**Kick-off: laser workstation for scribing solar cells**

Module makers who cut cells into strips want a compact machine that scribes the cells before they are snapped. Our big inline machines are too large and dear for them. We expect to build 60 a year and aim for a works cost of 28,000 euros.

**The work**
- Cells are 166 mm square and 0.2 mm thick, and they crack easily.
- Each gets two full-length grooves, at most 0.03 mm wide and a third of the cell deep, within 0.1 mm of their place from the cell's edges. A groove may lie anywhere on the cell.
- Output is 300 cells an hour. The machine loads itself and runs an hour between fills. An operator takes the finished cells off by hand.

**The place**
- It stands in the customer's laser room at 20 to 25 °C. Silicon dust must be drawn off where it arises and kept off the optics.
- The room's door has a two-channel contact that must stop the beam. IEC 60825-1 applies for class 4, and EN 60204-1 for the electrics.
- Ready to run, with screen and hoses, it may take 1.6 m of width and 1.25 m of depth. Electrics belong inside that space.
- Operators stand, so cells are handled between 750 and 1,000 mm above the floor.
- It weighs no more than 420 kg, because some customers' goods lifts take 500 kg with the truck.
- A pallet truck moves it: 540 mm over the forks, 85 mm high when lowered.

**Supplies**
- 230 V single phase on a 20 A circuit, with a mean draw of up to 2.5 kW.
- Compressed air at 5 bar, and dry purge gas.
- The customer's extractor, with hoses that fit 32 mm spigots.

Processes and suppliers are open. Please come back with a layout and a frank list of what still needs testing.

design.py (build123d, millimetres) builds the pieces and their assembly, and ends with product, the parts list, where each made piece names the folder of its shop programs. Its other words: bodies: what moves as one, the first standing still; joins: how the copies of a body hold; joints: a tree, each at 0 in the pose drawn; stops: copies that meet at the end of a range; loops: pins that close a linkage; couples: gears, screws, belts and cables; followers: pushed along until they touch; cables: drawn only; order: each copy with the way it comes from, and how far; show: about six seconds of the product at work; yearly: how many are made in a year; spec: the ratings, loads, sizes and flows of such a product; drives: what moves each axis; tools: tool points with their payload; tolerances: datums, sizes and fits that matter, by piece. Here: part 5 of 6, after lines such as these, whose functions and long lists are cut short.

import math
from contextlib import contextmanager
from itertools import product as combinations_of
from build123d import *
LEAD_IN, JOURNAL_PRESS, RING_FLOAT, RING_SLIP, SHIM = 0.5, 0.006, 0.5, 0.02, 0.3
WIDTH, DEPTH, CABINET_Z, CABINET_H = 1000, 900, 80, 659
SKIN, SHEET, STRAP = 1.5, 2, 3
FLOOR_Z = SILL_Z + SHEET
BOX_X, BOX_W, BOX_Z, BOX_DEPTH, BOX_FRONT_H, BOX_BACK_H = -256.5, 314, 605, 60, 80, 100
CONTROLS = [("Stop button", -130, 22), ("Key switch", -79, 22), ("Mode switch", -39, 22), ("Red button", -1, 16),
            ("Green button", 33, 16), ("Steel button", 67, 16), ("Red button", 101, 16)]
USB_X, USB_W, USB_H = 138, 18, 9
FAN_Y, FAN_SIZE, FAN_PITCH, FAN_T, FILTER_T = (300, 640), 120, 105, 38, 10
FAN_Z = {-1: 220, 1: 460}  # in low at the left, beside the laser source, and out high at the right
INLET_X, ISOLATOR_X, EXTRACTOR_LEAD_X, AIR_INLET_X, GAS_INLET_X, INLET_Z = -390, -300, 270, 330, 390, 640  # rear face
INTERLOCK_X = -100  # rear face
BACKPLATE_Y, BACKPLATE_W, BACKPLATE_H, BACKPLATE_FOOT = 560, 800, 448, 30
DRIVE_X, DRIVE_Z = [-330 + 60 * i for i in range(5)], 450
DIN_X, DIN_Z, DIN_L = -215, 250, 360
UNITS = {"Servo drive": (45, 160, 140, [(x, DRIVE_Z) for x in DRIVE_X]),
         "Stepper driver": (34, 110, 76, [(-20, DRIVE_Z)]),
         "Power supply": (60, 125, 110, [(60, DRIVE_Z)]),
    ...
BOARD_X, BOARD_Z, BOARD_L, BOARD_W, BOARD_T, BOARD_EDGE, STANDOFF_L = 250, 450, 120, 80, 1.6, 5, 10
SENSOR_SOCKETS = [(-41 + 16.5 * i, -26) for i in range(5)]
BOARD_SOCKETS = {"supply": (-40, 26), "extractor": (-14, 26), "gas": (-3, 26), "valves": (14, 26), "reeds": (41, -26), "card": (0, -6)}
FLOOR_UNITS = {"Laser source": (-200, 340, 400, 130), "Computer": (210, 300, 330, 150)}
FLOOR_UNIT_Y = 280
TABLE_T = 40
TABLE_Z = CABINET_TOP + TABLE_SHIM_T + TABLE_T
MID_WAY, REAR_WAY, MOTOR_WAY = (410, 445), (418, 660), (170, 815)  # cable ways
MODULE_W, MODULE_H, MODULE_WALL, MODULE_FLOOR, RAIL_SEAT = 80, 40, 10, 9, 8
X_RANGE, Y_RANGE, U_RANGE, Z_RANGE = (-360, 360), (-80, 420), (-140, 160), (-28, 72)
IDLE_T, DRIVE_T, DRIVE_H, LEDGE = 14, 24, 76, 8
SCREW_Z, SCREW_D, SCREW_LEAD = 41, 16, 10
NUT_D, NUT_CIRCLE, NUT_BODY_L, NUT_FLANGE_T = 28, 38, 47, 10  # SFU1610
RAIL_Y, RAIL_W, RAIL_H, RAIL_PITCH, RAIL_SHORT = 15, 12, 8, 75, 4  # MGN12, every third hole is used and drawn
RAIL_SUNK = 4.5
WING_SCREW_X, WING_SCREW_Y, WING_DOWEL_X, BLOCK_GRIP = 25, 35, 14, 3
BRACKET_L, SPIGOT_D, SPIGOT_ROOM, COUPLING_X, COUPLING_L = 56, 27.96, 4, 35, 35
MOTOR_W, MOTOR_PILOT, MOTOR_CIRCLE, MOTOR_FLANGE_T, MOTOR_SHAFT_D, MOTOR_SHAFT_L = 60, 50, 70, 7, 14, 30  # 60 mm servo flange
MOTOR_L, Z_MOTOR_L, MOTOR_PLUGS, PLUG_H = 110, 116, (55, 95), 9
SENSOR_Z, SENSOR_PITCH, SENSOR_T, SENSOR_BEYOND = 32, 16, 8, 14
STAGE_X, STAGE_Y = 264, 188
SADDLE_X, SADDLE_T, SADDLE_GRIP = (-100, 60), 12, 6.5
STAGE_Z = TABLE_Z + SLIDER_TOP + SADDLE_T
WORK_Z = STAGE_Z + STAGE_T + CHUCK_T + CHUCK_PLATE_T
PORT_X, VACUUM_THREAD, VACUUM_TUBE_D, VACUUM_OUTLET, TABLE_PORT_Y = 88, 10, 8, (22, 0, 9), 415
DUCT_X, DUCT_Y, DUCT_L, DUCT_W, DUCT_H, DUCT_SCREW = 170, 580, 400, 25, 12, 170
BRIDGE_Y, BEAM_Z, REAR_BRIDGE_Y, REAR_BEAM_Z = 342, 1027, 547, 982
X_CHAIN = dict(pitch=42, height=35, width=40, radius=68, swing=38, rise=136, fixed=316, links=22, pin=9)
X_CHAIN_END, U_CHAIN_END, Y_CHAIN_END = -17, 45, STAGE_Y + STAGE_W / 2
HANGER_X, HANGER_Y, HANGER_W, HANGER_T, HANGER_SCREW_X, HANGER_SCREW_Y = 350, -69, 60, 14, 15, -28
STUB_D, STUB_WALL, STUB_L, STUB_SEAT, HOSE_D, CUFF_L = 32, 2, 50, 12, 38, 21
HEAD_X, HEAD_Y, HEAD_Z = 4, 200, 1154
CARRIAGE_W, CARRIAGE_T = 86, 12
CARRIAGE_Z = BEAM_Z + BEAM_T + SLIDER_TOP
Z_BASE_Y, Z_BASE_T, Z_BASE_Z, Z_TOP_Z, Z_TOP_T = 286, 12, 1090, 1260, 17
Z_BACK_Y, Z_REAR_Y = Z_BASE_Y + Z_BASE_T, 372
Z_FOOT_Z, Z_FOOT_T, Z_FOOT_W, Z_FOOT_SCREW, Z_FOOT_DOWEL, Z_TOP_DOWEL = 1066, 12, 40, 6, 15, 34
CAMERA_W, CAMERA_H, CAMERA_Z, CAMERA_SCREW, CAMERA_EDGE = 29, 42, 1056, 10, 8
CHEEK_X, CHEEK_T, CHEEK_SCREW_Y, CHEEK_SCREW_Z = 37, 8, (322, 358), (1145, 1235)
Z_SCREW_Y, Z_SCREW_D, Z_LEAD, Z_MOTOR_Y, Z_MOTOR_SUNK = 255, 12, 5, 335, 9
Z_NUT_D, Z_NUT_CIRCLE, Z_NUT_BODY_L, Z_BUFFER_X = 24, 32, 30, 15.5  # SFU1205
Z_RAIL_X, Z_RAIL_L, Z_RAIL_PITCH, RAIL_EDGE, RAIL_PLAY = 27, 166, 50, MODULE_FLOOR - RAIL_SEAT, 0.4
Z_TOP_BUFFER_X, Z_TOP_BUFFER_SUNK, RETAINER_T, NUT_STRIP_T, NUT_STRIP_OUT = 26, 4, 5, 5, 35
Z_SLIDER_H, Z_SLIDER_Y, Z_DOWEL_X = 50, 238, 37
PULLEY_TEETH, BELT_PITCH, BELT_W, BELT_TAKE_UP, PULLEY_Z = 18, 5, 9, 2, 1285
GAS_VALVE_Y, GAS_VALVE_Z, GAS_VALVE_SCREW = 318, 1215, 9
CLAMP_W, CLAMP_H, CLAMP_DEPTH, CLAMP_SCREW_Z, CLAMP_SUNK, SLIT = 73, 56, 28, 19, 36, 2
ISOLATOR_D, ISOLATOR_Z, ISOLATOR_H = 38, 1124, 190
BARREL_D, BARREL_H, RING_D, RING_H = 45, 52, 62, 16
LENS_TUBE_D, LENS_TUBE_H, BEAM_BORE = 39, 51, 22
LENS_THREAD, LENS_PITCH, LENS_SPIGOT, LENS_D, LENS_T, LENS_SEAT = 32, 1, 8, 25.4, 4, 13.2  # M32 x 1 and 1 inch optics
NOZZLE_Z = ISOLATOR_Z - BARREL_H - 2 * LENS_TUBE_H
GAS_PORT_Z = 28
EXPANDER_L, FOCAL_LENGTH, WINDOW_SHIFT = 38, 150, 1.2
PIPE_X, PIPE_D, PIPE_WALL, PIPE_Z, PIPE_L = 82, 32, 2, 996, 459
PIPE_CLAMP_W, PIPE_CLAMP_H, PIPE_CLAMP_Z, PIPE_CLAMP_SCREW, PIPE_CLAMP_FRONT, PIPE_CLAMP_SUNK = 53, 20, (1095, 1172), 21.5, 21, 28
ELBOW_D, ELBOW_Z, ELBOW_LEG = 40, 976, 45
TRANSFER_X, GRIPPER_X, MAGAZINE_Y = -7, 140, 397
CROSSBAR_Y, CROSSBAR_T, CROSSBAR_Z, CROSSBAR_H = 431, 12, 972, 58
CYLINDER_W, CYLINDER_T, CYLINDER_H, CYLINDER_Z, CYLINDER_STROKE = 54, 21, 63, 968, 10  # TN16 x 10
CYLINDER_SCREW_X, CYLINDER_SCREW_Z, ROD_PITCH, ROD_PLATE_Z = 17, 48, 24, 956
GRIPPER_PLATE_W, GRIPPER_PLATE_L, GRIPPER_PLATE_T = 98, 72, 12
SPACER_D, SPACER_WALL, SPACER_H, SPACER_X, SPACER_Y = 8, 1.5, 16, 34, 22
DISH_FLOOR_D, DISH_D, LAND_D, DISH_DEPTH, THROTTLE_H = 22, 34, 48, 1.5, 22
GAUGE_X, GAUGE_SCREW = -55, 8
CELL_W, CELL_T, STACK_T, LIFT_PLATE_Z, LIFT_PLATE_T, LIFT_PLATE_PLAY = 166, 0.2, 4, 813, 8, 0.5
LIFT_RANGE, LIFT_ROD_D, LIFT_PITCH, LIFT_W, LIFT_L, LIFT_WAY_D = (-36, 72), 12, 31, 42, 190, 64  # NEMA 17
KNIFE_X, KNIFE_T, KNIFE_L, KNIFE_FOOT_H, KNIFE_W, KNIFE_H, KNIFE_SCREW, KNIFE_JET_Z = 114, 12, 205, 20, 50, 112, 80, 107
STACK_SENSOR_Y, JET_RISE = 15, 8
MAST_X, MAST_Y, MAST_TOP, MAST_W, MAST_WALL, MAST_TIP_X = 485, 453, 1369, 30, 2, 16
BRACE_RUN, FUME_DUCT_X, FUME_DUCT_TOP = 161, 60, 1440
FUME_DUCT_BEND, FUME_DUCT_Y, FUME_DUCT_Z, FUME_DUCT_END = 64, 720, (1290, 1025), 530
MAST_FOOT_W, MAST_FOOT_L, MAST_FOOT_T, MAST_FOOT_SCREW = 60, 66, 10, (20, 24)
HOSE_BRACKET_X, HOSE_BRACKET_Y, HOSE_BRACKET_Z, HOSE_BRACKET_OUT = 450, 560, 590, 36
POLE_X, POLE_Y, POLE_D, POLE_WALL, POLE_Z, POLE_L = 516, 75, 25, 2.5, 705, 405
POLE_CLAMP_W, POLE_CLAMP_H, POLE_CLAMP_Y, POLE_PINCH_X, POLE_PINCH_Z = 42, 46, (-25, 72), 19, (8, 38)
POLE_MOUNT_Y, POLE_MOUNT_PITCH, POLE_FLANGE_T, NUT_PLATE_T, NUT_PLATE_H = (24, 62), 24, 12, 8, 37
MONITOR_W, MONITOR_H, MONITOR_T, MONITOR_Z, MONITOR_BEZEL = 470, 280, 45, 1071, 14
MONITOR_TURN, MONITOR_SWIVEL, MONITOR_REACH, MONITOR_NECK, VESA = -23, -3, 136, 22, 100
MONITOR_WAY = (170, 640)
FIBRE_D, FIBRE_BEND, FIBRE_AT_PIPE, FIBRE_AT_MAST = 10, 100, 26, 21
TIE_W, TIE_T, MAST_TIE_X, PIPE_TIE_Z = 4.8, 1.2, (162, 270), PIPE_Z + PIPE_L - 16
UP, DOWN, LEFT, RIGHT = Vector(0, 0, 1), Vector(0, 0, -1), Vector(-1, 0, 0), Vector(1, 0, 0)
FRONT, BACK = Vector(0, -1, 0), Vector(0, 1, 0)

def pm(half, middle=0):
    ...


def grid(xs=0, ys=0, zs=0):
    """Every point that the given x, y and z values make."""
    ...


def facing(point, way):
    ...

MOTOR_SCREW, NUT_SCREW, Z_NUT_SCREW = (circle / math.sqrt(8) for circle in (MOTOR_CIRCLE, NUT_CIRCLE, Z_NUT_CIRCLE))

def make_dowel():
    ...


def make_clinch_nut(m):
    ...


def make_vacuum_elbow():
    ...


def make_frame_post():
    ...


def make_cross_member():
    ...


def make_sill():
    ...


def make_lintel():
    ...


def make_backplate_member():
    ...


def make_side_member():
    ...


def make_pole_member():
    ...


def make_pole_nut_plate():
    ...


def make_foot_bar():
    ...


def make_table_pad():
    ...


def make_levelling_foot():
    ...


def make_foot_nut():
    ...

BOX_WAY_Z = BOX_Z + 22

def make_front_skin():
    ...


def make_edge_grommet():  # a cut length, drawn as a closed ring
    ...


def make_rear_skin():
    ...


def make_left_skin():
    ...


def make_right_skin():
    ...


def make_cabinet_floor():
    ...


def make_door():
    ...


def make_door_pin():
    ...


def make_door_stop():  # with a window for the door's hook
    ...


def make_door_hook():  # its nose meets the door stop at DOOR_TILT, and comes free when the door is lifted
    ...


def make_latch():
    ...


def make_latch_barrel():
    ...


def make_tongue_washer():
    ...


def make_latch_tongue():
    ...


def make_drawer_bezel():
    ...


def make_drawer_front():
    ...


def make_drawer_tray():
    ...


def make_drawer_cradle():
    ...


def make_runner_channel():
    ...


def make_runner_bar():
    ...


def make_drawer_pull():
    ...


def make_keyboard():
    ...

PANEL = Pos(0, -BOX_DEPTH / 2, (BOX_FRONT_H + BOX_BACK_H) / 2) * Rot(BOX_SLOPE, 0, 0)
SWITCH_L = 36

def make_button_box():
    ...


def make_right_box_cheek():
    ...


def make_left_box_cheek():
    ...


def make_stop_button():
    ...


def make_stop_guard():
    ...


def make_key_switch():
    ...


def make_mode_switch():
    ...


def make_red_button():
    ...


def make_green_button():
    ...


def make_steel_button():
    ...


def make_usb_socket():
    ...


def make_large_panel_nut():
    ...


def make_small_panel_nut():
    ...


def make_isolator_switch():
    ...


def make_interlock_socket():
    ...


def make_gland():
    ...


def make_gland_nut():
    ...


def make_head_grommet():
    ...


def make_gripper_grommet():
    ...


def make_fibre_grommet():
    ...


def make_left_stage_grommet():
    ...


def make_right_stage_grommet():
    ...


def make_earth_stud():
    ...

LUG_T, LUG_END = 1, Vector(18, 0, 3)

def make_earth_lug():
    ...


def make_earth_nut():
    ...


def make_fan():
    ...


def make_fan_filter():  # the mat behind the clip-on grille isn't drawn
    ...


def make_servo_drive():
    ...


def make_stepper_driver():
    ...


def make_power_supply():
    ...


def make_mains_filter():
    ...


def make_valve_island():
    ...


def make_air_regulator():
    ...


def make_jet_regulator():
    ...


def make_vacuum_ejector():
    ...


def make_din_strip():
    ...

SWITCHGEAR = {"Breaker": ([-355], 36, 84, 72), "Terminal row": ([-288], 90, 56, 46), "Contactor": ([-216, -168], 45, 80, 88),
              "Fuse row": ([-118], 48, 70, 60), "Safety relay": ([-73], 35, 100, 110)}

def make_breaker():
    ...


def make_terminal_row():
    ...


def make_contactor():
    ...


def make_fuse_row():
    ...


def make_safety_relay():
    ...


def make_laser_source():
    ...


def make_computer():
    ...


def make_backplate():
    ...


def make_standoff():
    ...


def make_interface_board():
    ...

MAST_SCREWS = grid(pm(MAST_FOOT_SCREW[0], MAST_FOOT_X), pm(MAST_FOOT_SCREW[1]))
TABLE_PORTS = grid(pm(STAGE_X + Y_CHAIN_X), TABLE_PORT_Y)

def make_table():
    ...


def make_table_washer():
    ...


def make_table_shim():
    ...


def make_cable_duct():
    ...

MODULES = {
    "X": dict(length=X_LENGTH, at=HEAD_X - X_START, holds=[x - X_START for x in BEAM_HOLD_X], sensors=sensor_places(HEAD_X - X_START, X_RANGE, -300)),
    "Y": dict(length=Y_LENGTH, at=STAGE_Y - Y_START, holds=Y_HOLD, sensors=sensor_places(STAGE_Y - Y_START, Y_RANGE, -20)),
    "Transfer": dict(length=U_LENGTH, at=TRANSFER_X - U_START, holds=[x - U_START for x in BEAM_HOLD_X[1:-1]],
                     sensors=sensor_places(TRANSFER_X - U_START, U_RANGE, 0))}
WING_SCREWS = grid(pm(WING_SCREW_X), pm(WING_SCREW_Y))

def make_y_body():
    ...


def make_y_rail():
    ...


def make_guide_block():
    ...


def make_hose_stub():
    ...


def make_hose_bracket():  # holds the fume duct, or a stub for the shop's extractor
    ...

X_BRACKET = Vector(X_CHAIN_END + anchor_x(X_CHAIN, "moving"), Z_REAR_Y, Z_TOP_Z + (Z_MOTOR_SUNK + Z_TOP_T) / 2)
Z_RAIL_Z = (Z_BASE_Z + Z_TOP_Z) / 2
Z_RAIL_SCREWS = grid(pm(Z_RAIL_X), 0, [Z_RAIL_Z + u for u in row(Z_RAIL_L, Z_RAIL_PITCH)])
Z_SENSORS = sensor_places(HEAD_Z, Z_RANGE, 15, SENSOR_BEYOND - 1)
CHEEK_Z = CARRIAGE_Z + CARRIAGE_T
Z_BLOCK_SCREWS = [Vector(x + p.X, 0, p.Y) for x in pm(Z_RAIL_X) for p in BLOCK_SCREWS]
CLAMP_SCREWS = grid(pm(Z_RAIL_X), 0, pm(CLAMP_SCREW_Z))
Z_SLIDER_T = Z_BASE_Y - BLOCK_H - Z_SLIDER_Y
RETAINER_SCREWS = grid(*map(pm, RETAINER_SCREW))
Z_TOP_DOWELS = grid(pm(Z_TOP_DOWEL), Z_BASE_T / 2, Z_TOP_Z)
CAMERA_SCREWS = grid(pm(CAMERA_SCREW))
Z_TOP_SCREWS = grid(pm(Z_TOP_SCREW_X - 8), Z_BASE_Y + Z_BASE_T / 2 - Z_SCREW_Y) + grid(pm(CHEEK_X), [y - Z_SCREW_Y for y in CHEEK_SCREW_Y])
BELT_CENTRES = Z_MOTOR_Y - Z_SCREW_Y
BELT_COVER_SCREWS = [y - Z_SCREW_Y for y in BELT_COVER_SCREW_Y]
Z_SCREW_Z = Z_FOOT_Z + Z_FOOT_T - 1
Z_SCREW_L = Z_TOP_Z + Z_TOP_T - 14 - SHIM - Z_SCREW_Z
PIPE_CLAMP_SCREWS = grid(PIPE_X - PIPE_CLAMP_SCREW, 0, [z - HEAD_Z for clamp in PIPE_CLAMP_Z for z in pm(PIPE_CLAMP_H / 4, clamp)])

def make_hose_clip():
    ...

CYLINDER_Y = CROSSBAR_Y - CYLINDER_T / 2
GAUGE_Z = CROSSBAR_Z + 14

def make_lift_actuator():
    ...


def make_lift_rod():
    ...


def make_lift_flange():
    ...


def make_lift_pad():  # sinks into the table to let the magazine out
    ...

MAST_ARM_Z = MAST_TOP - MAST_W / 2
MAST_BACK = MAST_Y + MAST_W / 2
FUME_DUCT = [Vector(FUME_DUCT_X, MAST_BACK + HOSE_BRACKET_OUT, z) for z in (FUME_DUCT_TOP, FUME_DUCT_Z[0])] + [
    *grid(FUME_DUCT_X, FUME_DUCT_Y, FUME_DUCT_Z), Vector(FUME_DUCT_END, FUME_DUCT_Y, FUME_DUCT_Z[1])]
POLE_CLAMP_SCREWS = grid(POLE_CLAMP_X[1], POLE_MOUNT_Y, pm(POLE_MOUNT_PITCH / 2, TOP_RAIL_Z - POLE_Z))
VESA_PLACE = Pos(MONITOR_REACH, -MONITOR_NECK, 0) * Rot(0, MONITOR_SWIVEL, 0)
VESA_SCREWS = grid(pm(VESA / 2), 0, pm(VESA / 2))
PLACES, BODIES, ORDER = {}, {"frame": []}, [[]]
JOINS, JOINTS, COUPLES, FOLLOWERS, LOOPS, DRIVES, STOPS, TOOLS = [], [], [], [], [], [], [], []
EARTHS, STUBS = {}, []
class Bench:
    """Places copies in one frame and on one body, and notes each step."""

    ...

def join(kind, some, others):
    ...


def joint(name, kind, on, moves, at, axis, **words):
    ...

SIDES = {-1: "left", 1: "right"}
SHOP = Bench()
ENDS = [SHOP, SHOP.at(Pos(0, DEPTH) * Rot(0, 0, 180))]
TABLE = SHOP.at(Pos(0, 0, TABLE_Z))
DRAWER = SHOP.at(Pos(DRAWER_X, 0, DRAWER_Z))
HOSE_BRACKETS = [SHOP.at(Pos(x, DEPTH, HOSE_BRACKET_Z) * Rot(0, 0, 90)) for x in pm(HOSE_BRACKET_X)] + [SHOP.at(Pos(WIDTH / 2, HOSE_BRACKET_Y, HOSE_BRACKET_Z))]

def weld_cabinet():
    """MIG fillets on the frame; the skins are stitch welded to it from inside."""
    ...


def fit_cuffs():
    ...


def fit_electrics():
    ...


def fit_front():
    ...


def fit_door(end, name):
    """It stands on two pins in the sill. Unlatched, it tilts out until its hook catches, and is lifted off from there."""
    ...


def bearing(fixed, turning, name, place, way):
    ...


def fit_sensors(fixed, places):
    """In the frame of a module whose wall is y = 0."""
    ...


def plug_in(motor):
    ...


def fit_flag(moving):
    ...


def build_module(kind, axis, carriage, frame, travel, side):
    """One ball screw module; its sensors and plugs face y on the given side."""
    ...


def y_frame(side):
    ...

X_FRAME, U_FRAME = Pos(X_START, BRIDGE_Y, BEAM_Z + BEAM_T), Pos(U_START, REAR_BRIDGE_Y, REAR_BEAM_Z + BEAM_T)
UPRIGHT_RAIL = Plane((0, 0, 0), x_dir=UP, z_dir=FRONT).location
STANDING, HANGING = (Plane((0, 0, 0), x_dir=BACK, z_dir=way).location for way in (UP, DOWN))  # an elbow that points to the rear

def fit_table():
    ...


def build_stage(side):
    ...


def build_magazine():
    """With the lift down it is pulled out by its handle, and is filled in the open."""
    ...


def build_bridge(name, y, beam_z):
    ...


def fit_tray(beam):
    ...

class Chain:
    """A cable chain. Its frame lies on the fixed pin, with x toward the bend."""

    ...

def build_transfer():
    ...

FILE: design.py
def build_z_unit(carriage):
    unit = Bench(Pos(HEAD_X), carriage)
    head, spindle, rotor = (unit.at(body=name) for name in ("head", "Z screw", "Z rotor"))
    saddle, base, top = unit.at(Pos(0, BRIDGE_Y, CARRIAGE_Z)), unit.at(Pos(0, Z_BASE_Y)), unit.at(Pos(0, Z_SCREW_Y, Z_TOP_Z))
    slider = head.at(Pos(0, Z_SLIDER_Y, HEAD_Z))
    screw, ball_nut = spindle.copy("Z ball screw", Pos(0, Z_SCREW_Y, Z_SCREW_Z)), head.copy("Z ball nut", Pos(0, Z_SCREW_Y, HEAD_Z - Z_SLIDER_H / 2) * Rot(180, 0, 0))
    with unit.group("Z frame"):
        saddle.put("X saddle")
        unit.many("Z cheek", grid(pm(CHEEK_X), Z_BACK_Y, CHEEK_Z))
        unit.screw(4, 16, grid(pm(CHEEK_X), CHEEK_SCREW_Y, CARRIAGE_Z), UP, 4.5)
        base.dowel(base.put("Z base", Pos(0, 0, Z_BASE_Z), FRONT), Z_TOP_DOWELS, DOWN)
        base.screw(4, 16, grid(pm(CHEEK_X), 0, CHEEK_SCREW_Z), BACK, 4.5)
        base.many("Z rail", [Pos(x, 0, Z_RAIL_Z) * UPRIGHT_RAIL for x in pm(Z_RAIL_X)], FRONT)
        base.screw(3, 10, [p + FRONT * RAIL_H for p in Z_RAIL_SCREWS], BACK, RAIL_SUNK)
        head.many("Guide block", [Pos(x, Z_BASE_Y, HEAD_Z) * UPRIGHT_RAIL for x in pm(Z_RAIL_X)], UP, 150)
        slider.dowel(slider.put("Z slider", way=FRONT), grid(pm(Z_DOWEL_X)), BACK)
        slider.screw(3, 6, Z_BLOCK_SCREWS, BACK, Z_SLIDER_T - BLOCK_GRIP)
        unit.step([screw, ball_nut], DOWN, 250)
        head.screw(4, 16, grid(pm(Z_NUT_SCREW), pm(Z_NUT_SCREW, Z_SCREW_Y), HEAD_Z - Z_SLIDER_H / 2 - NUT_FLANGE_T), UP)
        join("press", bearing(unit, spindle, "Z idle", Pos(0, Z_SCREW_Y, Z_SCREW_Z - 6), DOWN), screw)
        foot = unit.at(Pos(0, Z_SCREW_Y, Z_FOOT_Z))
        with foot.group("Z idle end", DOWN):
            housing = foot.put("Z foot")
            foot.many("Buffer", grid(pm(Z_BUFFER_X), 0, Z_FOOT_T))  # met 4 past the limit sensor, and solid before the fume elbow reaches a cell
        base.dowel(housing, grid(pm(Z_FOOT_DOWEL), 0, Z_FOOT_Z + Z_FOOT_T / 2), FRONT)
        base.screw(4, 16, grid(pm(Z_FOOT_SCREW), Z_BASE_T, Z_FOOT_Z + Z_FOOT_T / 2), FRONT, 4.5)
        base.put("Camera", Pos(0, 0, CAMERA_Z), FRONT)
        base.screw(3, 10, [p + Vector(0, Z_BASE_T, CAMERA_Z) for p in CAMERA_SCREWS], FRONT, Z_BASE_T / 2)
    saddle.screw(5, 16, [p + UP * CARRIAGE_T for p in WING_SCREWS], DOWN, CARRIAGE_T - SADDLE_GRIP)
    with top.group("Z drive", UP, 200):
        top.put("Z top")
        top.put("Buffer", facing((Z_TOP_BUFFER_X, 0, Z_TOP_BUFFER_SUNK), DOWN), DOWN)
        place = Pos(0, Z_MOTOR_Y, Z_TOP_Z + Z_MOTOR_SUNK) * Rot(0, 0, 90)
        motor = unit.step([unit.copy("Z motor", place), rotor.copy("Z motor shaft", place)], DOWN)
        unit.at(place).many("Motor nut strip", [Pos(0, 0, -MOTOR_FLANGE_T - NUT_STRIP_T) * Rot(0, 0, turn) for turn in pm(90)], DOWN, Z_MOTOR_L)
        top.screw(5, 20, grid(pm(MOTOR_SCREW), pm(MOTOR_SCREW, BELT_CENTRES), Z_TOP_T), DOWN)
        plug_in(unit.at(place))
    top.screw(4, 20, [p + UP * Z_TOP_T for p in Z_TOP_SCREWS], DOWN, 5.5)
    bearing(unit, spindle, "Z thrust", Pos(0, Z_SCREW_Y, Z_SCREW_Z + Z_SCREW_L), UP)
    top.put("Z thrust shim", Pos(0, 0, Z_TOP_T - SHIM))
    spindle.put("Z lock nut", Pos(0, Z_SCREW_Y, Z_TOP_Z + Z_TOP_T - SHIM))
    top.put("Bearing retainer", Pos(0, 0, Z_TOP_T))
    top.screw(4, 12, [p + UP * (Z_TOP_T + RETAINER_T) for p in RETAINER_SCREWS], DOWN)
    pulleys = [rotor.put("Motor pulley", Pos(0, Z_MOTOR_Y, PULLEY_Z)), spindle.put("Screw pulley", Pos(0, Z_SCREW_Y, PULLEY_Z))]
    join("clamp", pulleys[0], motor[1])
    join("clamp", pulleys[1], screw)
    belt = unit.put("Z belt", Pos(0, Z_SCREW_Y + BELT_CENTRES / 2, PULLEY_Z + 7.5), in_place="wound")  # endless: it goes on with the pulleys
    top.put("Belt cover")
    for side in (-1, 1):
        top.screw(3, 6, grid(side * (CARRIAGE_W / 2 + SKIN), BELT_COVER_SCREWS, Z_TOP_T / 2), LEFT * side, button=True)
    wall = Pos(-CARRIAGE_W / 2, Z_BASE_Y + Z_BASE_T / 2 + SENSOR_Z) * UPRIGHT_RAIL
    fit_sensors(unit.at(wall), Z_SENSORS)
    fit_flag(head.at(wall * Pos(HEAD_Z)))
    valve = unit.at(Pos(-CHEEK_X - CHEEK_T / 2, GAS_VALVE_Y, GAS_VALVE_Z))
    valve.put("Gas valve", way=LEFT)
    valve.screw(3, 8, grid(-16, 0, pm(GAS_VALVE_SCREW)), RIGHT, 13)

    joint("Z", "slide", carriage, "head", base.point(0, -RAIL_H, HEAD_Z), [0, 0, 1], range=list(Z_RANGE))
    joint("Z screw", "hinge", carriage, "Z screw", top.point(0, 0, 10), [0, 0, 1])
    joint("Z rotor", "hinge", carriage, "Z rotor", top.point(0, BELT_CENTRES), [0, 0, 1])
    COUPLES.append({"follows": "Z screw", "drive": "Z", "ratio": -360 / Z_LEAD, "between": [screw, ball_nut], "unit": True})
    COUPLES.append({"follows": "Z rotor", "drive": "Z screw", "between": pulleys, "belt": belt})
    # 0.64 N m (1.9 at peak) on a lead of 5, at 85 per cent with the belt
    DRIVES.append({"joint": "Z", "by": motor, "rated": 680, "peak": 2000, "speed": 250, "brake": True})


def build_head():
    head = Bench(Pos(HEAD_X, HEAD_Y), "head")
    plate = head.at(Pos(0, CLAMP_DEPTH, HEAD_Z))
    plate.put("Head plate", way=FRONT)
    plate.screw(5, 16, grid(pm(Z_RAIL_X)), BACK, 5.5)
    clamp = head.put("Head clamp", Pos(0, 0, HEAD_Z), FRONT)
    head.screw(5, 40, [p + Vector(0, -CLAMP_DEPTH, HEAD_Z) for p in CLAMP_SCREWS], BACK, CLAMP_SUNK)
    join("clamp", head.put("Fibre isolator", Pos(0, 0, ISOLATOR_Z)), clamp)
    head.screw(5, 30, grid(Z_RAIL_X, -CLAMP_DEPTH, HEAD_Z), BACK, 7)
    with head.group("optics", path=[DOWN * 15, FRONT * 200]):
        for piece, lens, z in (("Gas nozzle", "Protective window", NOZZLE_Z + LENS_TUBE_H), ("Focus tube", "Focusing lens", NOZZLE_Z + 2 * LENS_TUBE_H),
                               ("Lens barrel", "Beam expander", ISOLATOR_Z)):
            head.put(piece, Pos(0, 0, z))
            head.put(lens, Pos(0, 0, z - LENS_SEAT))
            head.put("Lens ring", Pos(0, 0, z - (LENS_SEAT - LENS_T + LENS_SPIGOT) / 2))
        head.put("Air elbow", Pos(-LENS_TUBE_D / 2, 0, NOZZLE_Z + LENS_TUBE_H - GAS_PORT_Z) * Rot(0, -90, 0), LEFT)
    TOOLS.insert(0, {"on": "Gas nozzle-1", "at": head.point(0, 0, NOZZLE_Z), "payload_kg": 10})

    fume = head.at(Pos(PIPE_X))
    clamps = fume.many("Pipe clamp", grid(0, 0, PIPE_CLAMP_Z), FRONT)
    head.screw(4, 30, [p + Vector(0, -PIPE_CLAMP_FRONT, HEAD_Z) for p in PIPE_CLAMP_SCREWS], BACK, PIPE_CLAMP_SUNK)
    pipe = fume.put("Fume pipe", Pos(0, 0, PIPE_Z), UP, 250)
    fume.screw(4, 20, grid(PIPE_CLAMP_SCREW, -PIPE_CLAMP_FRONT, PIPE_CLAMP_Z), BACK, 9)
    join("glue", fume.put("Fume elbow", Pos(0, 0, ELBOW_Z), DOWN, 40), pipe)
    cuff = fume.put("Hose clip", Pos(0, 0, PIPE_Z + PIPE_L))
    join("clamp", pipe, clamps + [cuff])
    join("tie", fume.put("Pipe tie", Pos(0, 0, PIPE_TIE_Z), in_place="tied"), cuff)


def build_gantry():
    beam = build_bridge("Front", BRIDGE_Y, BEAM_Z)
    slider = build_module("X", "X", "X carriage", X_FRAME, X_RANGE, 1)
    bed = fit_tray(beam)
    build_z_unit(slider.body)
    build_head()
    chain = Chain("head chain", X_CHAIN, bed, -1, X_CHAIN_END, slider.body)
    chain.fit("Chain", "Head chain bracket", X_BRACKET, pins=True)
    return chain


def build_mast():
    foot, knee = TABLE.at(Pos(MAST_X, MAST_Y)), SHOP.at(Pos(MAST_X, MAST_Y, MAST_ARM_Z))
    with foot.group("mast", UP, 500):
        plate = foot.put("Mast foot")
        post = knee.put("Mast post")
        arm = knee.put("Mast arm")
        join("weld", post, [plate, arm])
        middle = -(MAST_W + BRACE_RUN) / 2
        join("weld", knee.put("Mast brace", Pos(middle, 0, middle) * Rot(0, 45, 0), FRONT), [post, arm])
        join("weld", knee.put("Mast cap", Pos(MAST_TIP_X - MAST_X), LEFT), arm)
        stay = SHOP.put("Duct stay", Pos(MAST_X, MAST_BACK, FUME_DUCT_Z[1]), BACK)
        join("weld", stay, post)
        with SHOP.group("fume duct", BACK):
            duct = SHOP.put("Fume duct")
            brackets = [SHOP.at(Plane(at, BACK, way).location).put("Hose bracket") for at, way in (
                ((FUME_DUCT_X, MAST_BACK, MAST_TOP), UP), ((MAST_X + MAST_W / 2, FUME_DUCT_Y - HOSE_BRACKET_OUT, FUME_DUCT_Z[1]), RIGHT))]
        for bracket, tube in zip(brackets, (arm, stay)):
            join("weld", bracket, [duct, tube])
        STUBS.extend((duct, SHOP.at(facing(end, way))) for end, way in ((FUME_DUCT[0], UP), (FUME_DUCT[-1], RIGHT)))
    foot.screw(6, 20, [p + UP * MAST_FOOT_T for p in MAST_SCREWS], DOWN)
    fit_cuffs()
    join("tie", SHOP.many("Mast tie", grid(MAST_TIE_X, MAST_Y, MAST_ARM_Z), in_place="tied"), arm)


MONITOR_ARM = SHOP.at(Pos(POLE_X, POLE_Y, MONITOR_Z) * Rot(0, 0, MONITOR_TURN))


def fit_monitor():
    foot = SHOP.at(Pos(POLE_X, POLE_Y, POLE_Z))
    clamp = foot.put("Pole clamp", way=RIGHT)
    foot.screw(6, 25, POLE_CLAMP_SCREWS, LEFT, POLE_CLAMP_W - POLE_FLANGE_T)
    pole = foot.put("Monitor pole")
    foot.screw(5, 30, grid(POLE_PINCH_X, POLE_CLAMP_Y[0], POLE_PINCH_Z), BACK, 5)
    join("clamp", pole, [clamp, MONITOR_ARM.put("Monitor arm")])  # the arm's own friction swivels are drawn rigid
    join("press", foot.put("Pole plug", Pos(0, 0, POLE_L), UP, 20), pole)
    screen = MONITOR_ARM.at(VESA_PLACE)
    screen.put("Monitor", way=FRONT)
    screen.screw(4, 8, [p + BACK * SHEET for p in VESA_SCREWS], FRONT, button=True)


weld_cabinet()
fit_electrics()
fit_front()
fit_door(ENDS[0], "front door")
fit_door(ENDS[1], "rear door")
fit_table()
STAGE_CHAINS = {side: build_stage(side) for side in SIDES}
build_magazine()
TRANSFER_CHAIN = build_transfer()
build_mast()
HEAD_CHAIN = build_gantry()
fit_monitor()

# ---------------------------------------------------------------- cables and hoses

CABLES = []
CORD, AIR, HOSE, EARTH = "black rubber", "#4f8fd0 plastic", "#8e8e90 plastic", "#7fae2a plastic"


def on_bodies(stops):
    """A body's name among the stops holds for the points after it."""
    body, found = "frame", []
    for stop in stops:
        if isinstance(stop, str):
            body = stop
        else:
            found.append((body, Vector(*stop)))
    return found


def station(body, point, way):
    return [body, [round(v, 2) for v in point], [round(v, 4) for v in way.normalized()]]


def cornered(radius, *stops):
    """Straight runs with rounded corners."""
    points = on_bodies(stops)
    runs = [b[1] - a[1] for a, b in zip(points, points[1:])]
    room = [run.length * (0.9 if i in (0, len(runs) - 1) else 0.48) for i, run in enumerate(runs)]
    through = [station(*points[0], runs[0])]
    for i, (body, corner) in enumerate(points[1:-1]):
        before, after = runs[i].normalized(), runs[i + 1].normalized()
        cut = min(radius * max(math.tan(math.radians(before.get_angle(after)) / 2), 0.3), room[i], room[i + 1])
        through += [station(body, corner - before * cut, before), station(body, corner + after * cut, after)]
    return through + [station(*points[-1], runs[-1])]


def lead(d, *stops, finish=CORD, bend=4):
    CABLES.append({"d": d, "finish": finish, "through": cornered(bend * d, *stops)})


def hanging(d, finish, start, end, *stops, then=()):
    """A free curve through the stops, which may go on in straight runs."""
    points = on_bodies(stops)
    ways = [start] + [(c[1] - b[1]).normalized() + (b[1] - a[1]).normalized() for a, b, c in zip(points, points[1:], points[2:])] + [end]
    rest = cornered(FIBRE_BEND, tuple(points[-1][1]), *then)[1:] if then else []
    CABLES.append({"d": d, "finish": finish, "through": [station(*p, way) for p, way in zip(points, ways)] + rest})


def chained(chain, carriage, d, lane, before, after, finish=CORD):
    """From the cabinet through every link of a chain, in the given lane (y, z), to the carriage."""
    pitch, (y, z) = chain.sizes["pitch"], lane
    entry, leaving = chain.bench.point(-pitch / 2, y, z), chain.bench.point(chain.end - pitch / 2, y, chain.sizes["rise"] - z)
    links = [[link.body, link.point(pitch / 2, y, z), link.way(RIGHT)] for link in chain.links]
    through = cornered(4 * d, *before(*entry[1:]), entry) + links + cornered(4 * d, carriage, leaving, *after(*leaving[1:]))
    CABLES.append({"d": d, "finish": finish, "through": through})


def lane(way, side, k):
    """One of nine places in a way through the table."""
    r, angle = (12.5 if k < 8 else 0), math.radians(45 * k)
    return side * (way[0] + r * math.cos(angle)), way[1] + r * math.sin(angle)


PLATE_FACE = BACKPLATE_Y + SHEET


def terminal(name, up, across=0, out=28, copy=0):
    """A terminal on the top (1) or underside (-1) of a unit on the backplate."""
    (x, z), h = (UNITS[name][3][copy], UNITS[name][1]) if name in UNITS else ((SWITCHGEAR[name][0][copy], DIN_Z), SWITCHGEAR[name][2])
    return x + across, PLATE_FACE + out, z + up * h / 2


def socket(place):
    """A socket of the board, and a point clear of its plug."""
    return [(BOARD_X + place[0], BACKPLATE_Y + STANDOFF_L + BOARD_T + out, BOARD_Z - place[1]) for out in (0, 75 + place[1])]


def case_top(name, across):
    x, _, depth, h = FLOOR_UNITS[name]
    return x + across, FLOOR_UNIT_Y + depth / 2 - 30, FLOOR_Z + h


def via(start, end, z):
    """From one upright run to another, across at height z."""
    return [(*start[:2], z), (*end[:2], z)]


def jumper(d, a, b, z, finish=CORD):
    lead(d, a, *via(a, b, z), b, finish=finish)


def from_drive(number, plug, hole):
    start = terminal("Servo drive", 1, 0, 50 + 50 * plug, number)
    return [start, *via(start, hole, 592 + 16 * number + 8 * plug)]


def from_board(place, hole, z):
    return [*socket(place), *via(socket(place)[1], hole, z)]


def from_shop(x, d):
    """From the floor behind the cabinet in through a gland."""
    return [(x, DEPTH + 160, d / 2), (x, DEPTH + 70, d / 2), (x, DEPTH + 70, INLET_Z), (x, DEPTH - 100, INLET_Z)]


def sensor_run(wall, places):
    """Gives the point where the leads of one axis' sensors leave the last; the three are drawn as one"""
    for a, b in zip(places, places[1:]):
        lead(4, wall.body, wall.point(a + 13, 0, SENSOR_Z), wall.point(b - 13, 0, SENSOR_Z))
    return wall.point(places[-1] + 13, 0, SENSOR_Z)


def wire_modules():
    for number, (kind, frame, side) in enumerate([("Y", y_frame(-1), -1), ("Y", y_frame(1), 1), ("Transfer", U_FRAME, 1), ("X", X_FRAME, 1)]):
        module, way = Bench(frame), {"Y": MOTOR_WAY, "Transfer": REAR_WAY, "X": MID_WAY}[kind]
        for plug, d in enumerate((7, 6)):
            hole = lane(way, side, {"Y": (2, 3), "Transfer": (4, 0), "X": (7, 0)}[kind][plug])
            x, y, z = module.point(MODULES[kind]["length"] + DRIVE_T + BRACKET_L + MOTOR_PLUGS[plug], side * (MOTOR_W / 2 + PLUG_H), SCREW_Z)
            turn = [(455, y + 30 + 10 * plug, z), (x, y + 30 + 10 * plug, z)] if kind == "X" else [(hole[0], y, z)] if kind == "Y" and plug else []
            lead(d, *from_drive(number, plug, hole), (*hole, z), *turn, (x, y, z))
        x, y, z = sensor_run(module.at(Pos(0, side * (MODULE_W + SENSOR_T) / 2)), MODULES[kind]["sensors"])
        hole = lane(way, side, 6)
        turn = {"Y": [(x, 760, z)], "Transfer": [(240, y, z), (240, hole[1], z)], "X": [(hole[0], y, z)]}[kind]
        lead(4, *from_board(SENSOR_SOCKETS[number], hole, 690 + 6 * number), (*hole, z), *turn[::-1], (x, y, z))


def wire_head():
    carriage, left = "X carriage", HEAD_X - CHEEK_X - CHEEK_T / 2

    def rising(start, k):
        hole = lane(MID_WAY, 1, k)
        return lambda y, z: [*start(hole), (*hole, z - 25), (375, y, z)]

    def to_plug(plug, out):
        level = Z_TOP_Z + Z_MOTOR_SUNK - MOTOR_PLUGS[plug]
        return lambda y, z: [(out, y, z), (out, y, level), (HEAD_X, y, level), (HEAD_X, Z_MOTOR_Y + MOTOR_W / 2 + PLUG_H, level)]

    def round_back(level, x, *rest):
        return lambda y, z: [(50, y, z), (50, Z_REAR_Y + 11, level), (x, Z_REAR_Y + 11, level), *rest]

    chained(HEAD_CHAIN, carriage, 8, (-9, -4), rising(lambda hole: from_drive(4, 0, hole), 1), to_plug(0, 64))
    chained(HEAD_CHAIN, carriage, 6, (9, -4), rising(lambda hole: from_drive(4, 1, hole), 8), to_plug(1, 64))
    card, camera = case_top("Computer", 55), (HEAD_X - CAMERA_W / 2, Z_BASE_Y - CAMERA_EDGE, CAMERA_Z)
    chained(HEAD_CHAIN, carriage, 5, (-9, 5), rising(lambda hole: [card, *via(card, hole, 612)], 2),
            round_back(1194, left - 32, (left - 32, camera[1], 1194), (left - 32, *camera[1:]), camera))
    wall = Bench(Pos(HEAD_X - (CARRIAGE_W + SENSOR_T) / 2, Z_BASE_Y + Z_BASE_T / 2 + SENSOR_Z) * UPRIGHT_RAIL, carriage)
    x, y, z = sensor_run(wall, Z_SENSORS)
    chained(HEAD_CHAIN, carriage, 4, (9, 5), rising(lambda hole: from_board(SENSOR_SOCKETS[4], hole, 714), 5),
            round_back(1244, x - 2, (x - 2, Z_REAR_Y + 11, 1282), (x, y, 1282), (x, y, z)))
    chained(HEAD_CHAIN, carriage, 4, (0, 5), rising(lambda hole: from_board(BOARD_SOCKETS["gas"], hole, 620), 4),
            round_back(GAS_VALVE_Z + 22, left - 8, (left - 8, GAS_VALVE_Y + 9, GAS_VALVE_Z + 22)))
    inlet = GAS_VALVE_Z + 26
    chained(HEAD_CHAIN, carriage, 4, (0, -4), rising(lambda hole: [*from_shop(GAS_INLET_X, 4), (*hole, INLET_Z)], 3),
            round_back(1230, left - 50, (left - 50, GAS_VALVE_Y, inlet), (left - 31, GAS_VALVE_Y, inlet)), AIR)
    hanging(4, CORD, DOWN, DOWN, carriage, (left - 8, GAS_VALVE_Y, GAS_VALVE_Z - 27), (-56, 292, 1140), (-50, 266, 1050), (-42, 246, 1012),
            "head", (-34, 224, 1028), (-27, 208, 1034), (HEAD_X - LENS_TUBE_D / 2 - 8, HEAD_Y, NOZZLE_Z + LENS_TUBE_H - GAS_PORT_Z + 14))


def wire_stages():
    """The vacuum of each chuck: from its ejector through the table, and through the chain to the stage."""
    for number, (side, chain) in enumerate(STAGE_CHAINS.items()):
        port = TABLE.at(Pos(TABLE_PORTS[number]))
        below, ejector = port.at(Pos(0, 0, -TABLE_T) * HANGING).point(*VACUUM_OUTLET), terminal("Vacuum ejector", 1, 0, 40, number)
        lead(VACUUM_TUBE_D, ejector, (*ejector[:2], below[2]), (below[0], ejector[1], below[2]), below, finish=AIR)
        chuck = SHOP.at(Pos(side * (STAGE_X + PORT_X), STAGE_Y, STAGE_Z) * HANGING).point(*VACUUM_OUTLET)
        chained(chain, chain.last.body, VACUUM_TUBE_D, (0, 0), lambda y, z: [port.at(STANDING).point(*VACUUM_OUTLET)],
                lambda y, z: [(below[0], y - 25, z), (chuck[0], chuck[1] + 15, z), chuck])
        jumper(6, terminal("Air regulator", -1, 12 - 24 * number, 20), terminal("Vacuum ejector", -1, 0, 20, number), 156 + 10 * number, AIR)
        jumper(4, terminal("Vacuum ejector", 1, 0, 20, number), case_top("Computer", 12 * number), 620 + 6 * number)


def along_duct(hole, end):
    return [(*hole, TABLE_Z + 26), (hole[0], hole[1] - 70, TABLE_Z + 9), (hole[0], end, TABLE_Z + 9)]


def wire_transfer():
    carriage, top = "transfer carriage", CYLINDER_Z + CYLINDER_H
    ports = [(TRANSFER_X + x + dx, CYLINDER_Y, top + THROTTLE_H) for x in pm(GRIPPER_X) for dx in pm(ROD_PITCH / 2)]
    ports += [(TRANSFER_X + GAUGE_X + dx, CROSSBAR_Y - 8, GAUGE_Z + 8) for dx in (-10, -4)] + [(TRANSFER_X + x, CYLINDER_Y, top) for x in pm(GRIPPER_X)]
    for k, port in enumerate(ports):
        hole, valve, reed = lane(MID_WAY, -1, k), terminal("Valve island", 1, 16 * k - 48, 48), k > 5
        start = from_board(BOARD_SOCKETS["reeds"], hole, 670 + 5 * k) if reed else [valve, (*valve[:2], 330), (120 + 6 * k, 640, 380), (120 + 6 * k, 640, 670 + 5 * k), (*hole, 670 + 5 * k)]
        x, drop, level = -384 - 5 * (k % 4), -8 - 5 * (k % 4), 1082 + 6 * (k // 4)
        chained(TRANSFER_CHAIN, carriage, 4, (6 * (k % 4) - 9, 6 * (k // 4) - 2),
                lambda y, z: [*start, (*hole, 900), (x, 450, z - 70), (x, y, z - 70), (-330, y, z)],
                lambda y, z: [(drop, y, z), (drop, y - 35, level + 60), (drop, y - 45, level), (drop, port[1], level), (*port[:2], level), port], CORD if k % 2 or reed else AIR)
    for side, name in SIDES.items():
        hanging(4, CORD, RIGHT * side, RIGHT * side, carriage, (TRANSFER_X + GAUGE_X + 14 * side, CROSSBAR_Y - 8, GAUGE_Z - 37),
                (TRANSFER_X + GAUGE_X + 26 * side, CROSSBAR_Y - 18, GAUGE_Z - 42), (TRANSFER_X + side * (GRIPPER_X - 56), MAGAZINE_Y - 14, 937), f"{name} gripper",
                (TRANSFER_X + side * (GRIPPER_X - 14), MAGAZINE_Y, ROD_PLATE_Z - GRIPPER_PLATE_T - SPACER_H + 8))
        hole, valve = (side * (DUCT_X - 7), MOTOR_WAY[1]), terminal("Jet regulator", 1, 8 * side, 40)
        jet = (side * (KNIFE_X + KNIFE_T / 2 + 8), MAGAZINE_Y)
        lead(4, valve, (*valve[:2], 320), (*hole, 320), *along_duct(hole, 470), (hole[0], 425, TABLE_Z + 24), (*jet, TABLE_Z + 45),
             (*jet, TABLE_Z + KNIFE_JET_Z - 14), finish=AIR)
        hole, card = (side * (DUCT_X + 7), MOTOR_WAY[1]), case_top("Computer", 95 + 5 * side)
        eye = (side * (KNIFE_X + KNIFE_T / 2 + 4), MAGAZINE_Y + STACK_SENSOR_Y)
        lead(3, card, *via(card, hole, 722), *along_duct(hole, 500), (hole[0], 455, TABLE_Z + 30), (*eye, TABLE_Z + 60),
             (*eye, TABLE_Z + KNIFE_JET_Z - 9))

def wire_cabinet():
    isolator = (ISOLATOR_X, DEPTH - SWITCH_L, INLET_Z)
    lead(10, *from_shop(INLET_X, 10), (ISOLATOR_X, DEPTH - 100, INLET_Z), isolator)
    breaker = terminal("Breaker", 1)
    lead(8, (ISOLATOR_X + 11, DEPTH - 30, INLET_Z), (-240, DEPTH - 30, INLET_Z), (-240, 780, INLET_Z), *via((-240, 780), breaker, 335), breaker)
    jumper(8, terminal("Breaker", -1), terminal("Mains filter", -1), 162)
    jumper(8, terminal("Mains filter", 1), terminal("Terminal row", 1, 0, 20), 332)
    jumper(7, terminal("Terminal row", -1, 20, 20), terminal("Contactor", -1), 180)
    jumper(7, terminal("Contactor", 1, -6), terminal("Contactor", 1, 6, copy=1), 322)
    jumper(7, terminal("Contactor", -1, -6, copy=1), terminal("Fuse row", -1), 178)
    jumper(6, terminal("Terminal row", 1, -20, 20), terminal("Power supply", -1, -15, 50), 342)
    for number in range(len(DRIVE_X)):
        drive, start = terminal("Servo drive", -1, 0, 125, number), terminal("Fuse row", 1, 8 * number - 20, 36)
        jumper(6, start, drive, 320 + 5 * number)
    for a, b in zip(DRIVE_X, DRIVE_X[1:]):
        lead(5, (a + 5, PLATE_FACE + 148, DRIVE_Z + 20), (a + 5, 735, DRIVE_Z + 20), (b - 5, 735, DRIVE_Z + 20), (b - 5, PLATE_FACE + 148, DRIVE_Z + 20))
    for start, name, x in ((terminal("Fuse row", -1, 20, 36), "Laser source", -424), (terminal("Terminal row", -1, -25, 20), "Computer", 424)):
        end = case_top(name, x / 4)
        lead(7, start, (*start[:2], 172), (x, start[1], 172), (x, end[1], 172), (x, end[1], 340), (*end[:2], 340), end)
    jumper(5, terminal("Servo drive", 1, 12, 20, 4), case_top("Computer", -120), 606)
    jumper(4, terminal("Stepper driver", 1, 0, 20), case_top("Computer", -105), 614)
    jumper(6, case_top("Laser source", 120), case_top("Computer", -135), 335)
    lead(6, *from_board(BOARD_SOCKETS["card"], case_top("Computer", 40), 604), case_top("Computer", 40))
    stepper = terminal("Stepper driver", 1, 0, 55)
    lead(6, stepper, (*stepper[:2], 630), (0, MAGAZINE_Y + LIFT_W / 2, 630))
    jumper(4, terminal("Power supply", -1, 0, 70), terminal("Safety relay", 1, 6, 70), 352)
    jumper(4, terminal("Safety relay", 1, 6, 45), terminal("Stepper driver", -1, 0, 45), 358)
    for number in range(2):  # coil and mirror contact
        jumper(4, terminal("Safety relay", -1, 0, 56 - 8 * number), terminal("Contactor", -1, 14, 56 - 8 * number, number), 182)
    jumper(4, terminal("Safety relay", 1, 13, 30), case_top("Laser source", 140), 622)
    jumper(4, terminal("Safety relay", 1, 13, 55), case_top("Computer", -90), 628)
    relay = terminal("Safety relay", 1, 13, 72)
    lead(4, (INTERLOCK_X, DEPTH - SWITCH_L, INLET_Z), (INTERLOCK_X, 790, INLET_Z), *via((INTERLOCK_X, 790), relay, 340), relay)
    jumper(4, terminal("Safety relay", 1, 6, 20), terminal("Servo drive", -1, 12, 60, 4), 346)
    for name, start in (("supply", terminal("Safety relay", 1, -5, 72)), ("valves", terminal("Valve island", 1, 0, 14))):
        lead(5, *from_board(BOARD_SOCKETS[name], start, 356), start)
    for side in (-1, 1):
        fan = (side * (WIDTH / 2 - 14), FAN_Y[0] + FAN_SIZE / 2, FAN_Z[side])
        start = terminal("Power supply", 1, 15 * side)
        lead(4, start, *via(start, (side * 440, 500), 608), (side * 440, 500, fan[2]), (fan[0], 500, fan[2]), fan)
        lead(4, (*fan[:2], fan[2] - 10), (fan[0], FAN_Y[1] - FAN_SIZE / 2, fan[2] - 10))
    screen = MONITOR_ARM.at(VESA_PLACE)
    for start, aside in ((terminal("Power supply", 1, 0, 60), -2.4), (case_top("Computer", 70), 2.4)):
        y, z = MONITOR_WAY[0] + aside, MONITOR_WAY[1]
        lead(4.5, start, (*start[:2], z), (440, 350, z), (440, y, z), (542, y, z), (542, y, 900), screen.point(-80 + aside, 50, -70), screen.point(-80 + aside, 0, -70))
    regulator = terminal("Air regulator", 1, -8, 42)
    lead(8, *from_shop(AIR_INLET_X, 8), *via((AIR_INLET_X, DEPTH - 100), regulator, 350), regulator, finish=AIR)
    jumper(6, terminal("Air regulator", -1, 0, 42), terminal("Valve island", -1, 0, 42), 168, AIR)
    jumper(4, terminal("Valve island", 1, 48, 26), terminal("Jet regulator", 1, 0, 26), 310, AIR)
    lead(5, *from_board(BOARD_SOCKETS["extractor"], (EXTRACTOR_LEAD_X, DEPTH - 100), INLET_Z), *from_shop(EXTRACTOR_LEAD_X, 5)[-2::-1])
    panel = SHOP.at(Pos(BOX_X, 0, BOX_Z) * PANEL)
    at_relay = {"Stop button": (-5, 30), "Key switch": (-5, 60), "Mode switch": (-12, 45), "Steel button": (-12, 70)}
    for k, (name, x, depth) in enumerate([(name, x, SWITCH_L) for name, x, _ in CONTROLS] + [("Usb socket", USB_X, 20)]):
        inside = [panel.point(x, 0, -depth), (BOX_X + x, -12, BOX_WAY_Z)]
        if name in at_relay:
            end = terminal("Safety relay", 1, *at_relay[name])
            lead(4, *inside, (BOX_X + x, 750, BOX_WAY_Z), *via((BOX_X + x, 750), end, 350), end)
        else:
            end = case_top("Computer", 12 * k - 100)
            lead(4, *inside, (BOX_X + x, 90, BOX_WAY_Z), *via((BOX_X + x, 90), end, 360), end)


def wire_earths():
    """Each door's wire ends in a free loop, long enough to stand the door beside the cabinet."""
    routes = {"front door": [(-412, 600, 190), (-412, 200, 190), (-412, 200, 510), (-412, 130, 510), (-412, 130, 230)], "cabinet": [],
              "table": [(-250, 790, 190), (-140, 790, 190)],
              "rear door": [(-200, 730, 190), (412, 730, 190), (412, 730, 510), (412, 790, 510), (412, 790, 230)]}
    for k, (name, route) in enumerate(routes.items()):
        start, lug = terminal("Terminal row", -1, 10 * k - 40, 28), EARTHS[name]
        lead(4, start, (*start[:2], 190), *route, lug.body, lug.point(*(LUG_END + RIGHT * 30)), lug.point(*LUG_END), finish=EARTH)


def hang_hoses():
    # Fume hose from the head to the duct, and from the duct to the extractor's stub
    hanging(HOSE_D, HOSE, UP, DOWN, "head", (HEAD_X + PIPE_X, HEAD_Y, PIPE_Z + PIPE_L), (138, 215, 1580), "frame", (152, 350, 1688), (78, 488, 1590), tuple(FUME_DUCT[0]))
    outlets = [wall.point(HOSE_BRACKET_OUT, 0, STUB_L / 2) for wall in HOSE_BRACKETS]
    lead(HOSE_D, tuple(FUME_DUCT[-1]), (750, FUME_DUCT_Y, FUME_DUCT_Z[1]), (*outlets[2][:2], 680), outlets[2], finish=HOSE, bend=3)
    # Dust hose over each stage: from its ring over the rear bridge, and down behind the table; neither end moves
    for side, outlet in zip(SIDES, outlets):
        mouth = (side * HANGER_X, REAR_BRIDGE_Y + HANGER_Y)
        lead(HOSE_D, (*mouth, REAR_BEAM_Z - STUB_SEAT + STUB_L), (*mouth, 1176), (side * 465, 750, 1125), (*outlet[:2], 900), outlet, finish=HOSE, bend=3)
    # Armoured fibre: tied to the fume pipe, a free loop, along the mast, and down to the source
    hole, source = lane(REAR_WAY, 1, 2), case_top("Laser source", 60)
    tied, behind = HEAD_X + PIPE_X - FIBRE_AT_PIPE, MAST_Y + FIBRE_AT_MAST
    hanging(FIBRE_D, CORD, UP, DOWN, "head", (HEAD_X, HEAD_Y, ISOLATOR_Z + ISOLATOR_H), (tied, HEAD_Y, PIPE_TIE_Z), (36, 210, 1541), "frame", (-66, 270, 1604),
            (-168, 380, 1592), (-71, 480, 1586), (20, 478, 1510), (50, 475, 1410), (MAST_TIE_X[0], behind, 1346), (MAST_TIE_X[1], behind, 1352), (400, 478, 1292),
            (455, 490, 1200), (480, 610, 1100), (*hole, 900), then=[*via(hole, source, 635), source])


wire_modules()
wire_head()
wire_stages()
wire_transfer()
wire_cabinet()
wire_earths()
hang_hoses()

# Suction through the head's pipe, the duct and the dust rings, and each chuck's vacuum; bar is below the room's pressure
FLOWS = [{"of": "air", "bar": bar, "in": list(start), "out": list(end)} for bar, start, end in [
    (0.05, (HEAD_X + PIPE_X - 28, HEAD_Y, ELBOW_Z - 28), (HEAD_X + PIPE_X, HEAD_Y, PIPE_Z + PIPE_L - 3)),
    (0.05, FUME_DUCT[0] + DOWN * 3, FUME_DUCT[-1] + LEFT * 3),
    *((0.05, *grid(x, REAR_BRIDGE_Y + HANGER_Y, (REAR_BEAM_Z - STUB_SEAT, REAR_BEAM_Z + STUB_L / 2))) for x in pm(HANGER_X)),
    *((0.2, (side * STAGE_X, STAGE_Y, WORK_Z - 1), (side * (STAGE_X + PORT_X), STAGE_Y + VACUUM_OUTLET[0] - 3, STAGE_Z - VACUUM_OUTLET[2])) for side in SIDES)]]

# ---------------------------------------------------------------- show

CHAINS = {"X": HEAD_CHAIN, "transfer": TRANSFER_CHAIN} | {f"{SIDES[side]} Y": chain for side, chain in STAGE_CHAINS.items()}
CHAIN_STEP = {"X": 28, "transfer": 28, "left Y": 18, "right Y": 18}


def work_cycle(moves):
    show, now = [], {}
    for seconds, goal in moves:
        count = max([1] + [math.ceil(abs(goal[axis] - now.get(axis, 0)) / step) for axis, step in CHAIN_STEP.items() if axis in goal])
        for i in range(1, count + 1):
            pose = now | {axis: round(now.get(axis, 0) + (value - now.get(axis, 0)) * i / count, 2) for axis, value in goal.items()}
            chains = {link: angle for axis, chain in CHAINS.items() for link, angle in chain.rolled(pose.get(axis, 0)).items()}
            show.append({"move": pose | chains, "seconds": round(seconds / count, 3), "steady": count > 1})
        now |= goal
    return show


TO_TRANSFER, GROOVE = MAGAZINE_Y - STAGE_Y, CELL_W / 2
LAY_LEFT, LAY_RIGHT = pm(STAGE_X / 2, -TRANSFER_X)  # one gripper lays a cell down while the other takes the next
IN_FOCUS = WORK_Z + CELL_T + FOCAL_LENGTH + WINDOW_SHIFT - (ISOLATOR_Z - BARREL_H - LENS_SEAT + LENS_T / 2)
SHOW = work_cycle([
    (1.2, {"X": STAGE_X - GROOVE - HEAD_X, "Z": 40, "right Y": -40, "left Y": TO_TRANSFER, "transfer": LAY_RIGHT, "stack lift": 35}),
    (1.0, {"Z": IN_FOCUS, "left pick": -CYLINDER_STROKE, "stack lift": 67}),  # the left gripper takes a cell
    (0.7, {"X": STAGE_X + GROOVE - HEAD_X, "left pick": 0}),  # first groove on the right stage
    (0.9, {"right Y": 60, "transfer": LAY_LEFT}),
    (0.7, {"X": STAGE_X - GROOVE - HEAD_X, "left pick": -CYLINDER_STROKE, "right pick": -CYLINDER_STROKE}),  # second groove; the cell is laid down
    (0.3, {"Z": 40, "left pick": 0, "right pick": 0}),
    (2.0, {"X": -STAGE_X - GROOVE - HEAD_X, "left Y": 10, "right Y": TO_TRANSFER, "transfer": LAY_RIGHT}),  # the stages change over
    (0.3, {"Z": IN_FOCUS, "right pick": -CYLINDER_STROKE}),
    (0.7, {"X": GROOVE - STAGE_X - HEAD_X, "right pick": 0}),  # groove on the left stage
])


def copies(piece, part):
    return [place * part for place in PLACES[piece]]


if __name__ == "__main__":
    assembly = Compound(children=[
        *copies("Frame post", make_frame_post()),  # Frame post
        *copies("Sill", make_sill()),  # Sill
        *copies("Cross member", make_cross_member()),  # Cross member
        *copies("Lintel", make_lintel()),  # Lintel
        *copies("Foot bar", make_foot_bar()),  # Foot bar
        *copies("Table pad", make_table_pad()),  # Table pad
        *copies("Side member", make_side_member()),  # Side member
        *copies("Pole member", make_pole_member()),  # Pole member
        *copies("Pole nut plate", make_pole_nut_plate()),  # Pole nut plate
        *copies("Cabinet floor", make_cabinet_floor()),  # Cabinet floor
        *copies("Clinch nut M5", make_clinch_nut(5)),  # Clinch nut M5
        *copies("Earth stud", make_earth_stud()),  # Earth stud
        *copies("Backplate member", make_backplate_member()),  # Backplate member
        *copies("Drawer cradle", make_drawer_cradle()),  # Drawer cradle
        *copies("Door stop", make_door_stop()),  # Door stop
        *copies("Front skin", make_front_skin()),  # Front skin
        *copies("Clinch nut M4", make_clinch_nut(4)),  # Clinch nut M4
        *copies("Rear skin", make_rear_skin()),  # Rear skin
        *copies("Left skin", make_left_skin()),  # Left skin
        *copies("Right skin", make_right_skin()),  # Right skin
        *copies("Hose bracket", make_hose_bracket()),  # Hose bracket
        *copies("Hose stub", make_hose_stub()),  # Hose stub
        *copies("Levelling foot", make_levelling_foot()),  # Levelling foot
        *copies("Foot nut", make_foot_nut()),  # Foot nut
        *copies("Hose clip", make_hose_clip()),  # Hose clip
        *copies("Earth lug", make_earth_lug()),  # Earth lug
        *copies("Earth nut", make_earth_nut()),  # Earth nut
        *copies("Fan", make_fan()),  # Fan
        *copies("Fan filter", make_fan_filter()),  # Fan filter
        *copies("Laser source", make_laser_source()),  # Laser source
        *copies("Computer", make_computer()),  # Computer
        *copies("Backplate", make_backplate()),  # Backplate
        *copies("Standoff", make_standoff()),  # Standoff
        *copies("Interface board", make_interface_board()),  # Interface board
        *copies("Servo drive", make_servo_drive()),  # Servo drive
        *copies("Stepper driver", make_stepper_driver()),  # Stepper driver
        *copies("Power supply", make_power_supply()),  # Power supply
        *copies("Mains filter", make_mains_filter()),  # Mains filter
        *copies("Vacuum ejector", make_vacuum_ejector()),  # Vacuum ejector
        *copies("Valve island", make_valve_island()),  # Valve island
        *copies("Jet regulator", make_jet_regulator()),  # Jet regulator
        *copies("Air regulator", make_air_regulator()),  # Air regulator
        *copies("Din strip", make_din_strip()),  # Din strip
        *copies("Breaker", make_breaker()),  # Breaker
        *copies("Terminal row", make_terminal_row()),  # Terminal row
        *copies("Contactor", make_contactor()),  # Contactor
        *copies("Fuse row", make_fuse_row()),  # Fuse row
        *copies("Safety relay", make_safety_relay()),  # Safety relay
        *copies("Isolator switch", make_isolator_switch()),  # Isolator switch
        *copies("Large panel nut", make_large_panel_nut()),  # Large panel nut
        *copies("Interlock socket", make_interlock_socket()),  # Interlock socket
        *copies("Small panel nut", make_small_panel_nut()),  # Small panel nut
        *copies("Gland", make_gland()),  # Gland
        *copies("Gland nut", make_gland_nut()),  # Gland nut
        *copies("Drawer tray", make_drawer_tray()),  # Drawer tray
        *copies("Drawer front", make_drawer_front()),  # Drawer front
        *copies("Drawer pull", make_drawer_pull()),  # Drawer pull
        *copies("Runner channel", make_runner_channel()),  # Runner channel
        *copies("Runner bar", make_runner_bar()),  # Runner bar
        *copies("Keyboard", make_keyboard()),  # Keyboard
        *copies("Drawer bezel", make_drawer_bezel()),  # Drawer bezel
        *copies("Edge grommet", make_edge_grommet()),  # Edge grommet
        *copies("Button box", make_button_box()),  # Button box
        *copies("Left box cheek", make_left_box_cheek()),  # Left box cheek
        *copies("Right box cheek", make_right_box_cheek()),  # Right box cheek
        *copies("Stop guard", make_stop_guard()),  # Stop guard
        *copies("Stop button", make_stop_button()),  # Stop button
        *copies("Key switch", make_key_switch()),  # Key switch
        *copies("Mode switch", make_mode_switch()),  # Mode switch
        *copies("Red button", make_red_button()),  # Red button
        *copies("Green button", make_green_button()),  # Green button
        *copies("Steel button", make_steel_button()),  # Steel button
        *copies("Usb socket", make_usb_socket()),  # Usb socket
        *copies("Door", make_door()),  # Door
        *copies("Door pin", make_door_pin()),  # Door pin
        *copies("Door hook", make_door_hook()),  # Door hook
        *copies("Latch", make_latch()),  # Latch
        *copies("Latch barrel", make_latch_barrel()),  # Latch barrel
        *copies("Latch tongue", make_latch_tongue()),  # Latch tongue
        *copies("Tongue washer", make_tongue_washer()),  # Tongue washer
        *copies("Table shim", make_table_shim()),  # Table shim
        *copies("Table", make_table()),  # Table
        *copies("Lift flange", make_lift_flange()),  # Lift flange
        *copies("Lift actuator", make_lift_actuator()),  # Lift actuator
        *copies("Lift rod", make_lift_rod()),  # Lift rod
        *copies("Lift pad", make_lift_pad()),  # Lift pad
        *copies("Vacuum elbow", make_vacuum_elbow()),  # Vacuum elbow
        *copies("Table washer", make_table_washer()),  # Table washer
        *copies("Head grommet", make_head_grommet()),  # Head grommet
        *copies("Gripper grommet", make_gripper_grommet()),  # Gripper grommet
        *copies("Fibre grommet", make_fibre_grommet()),  # Fibre grommet
        *copies("Left stage grommet", make_left_stage_grommet()),  # Left stage grommet
        *copies("Right stage grommet", make_right_stage_grommet()),  # Right stage grommet
        *copies("Cable duct", make_cable_duct()),  # Cable duct
        *copies("Y body", make_y_body()),  # Y body
        *copies("Dowel", make_dowel()),  # Dowel
        *copies("Y rail", make_y_rail()),  # Y rail
        *copies("Guide block", make_guide_block()),  # Guide block
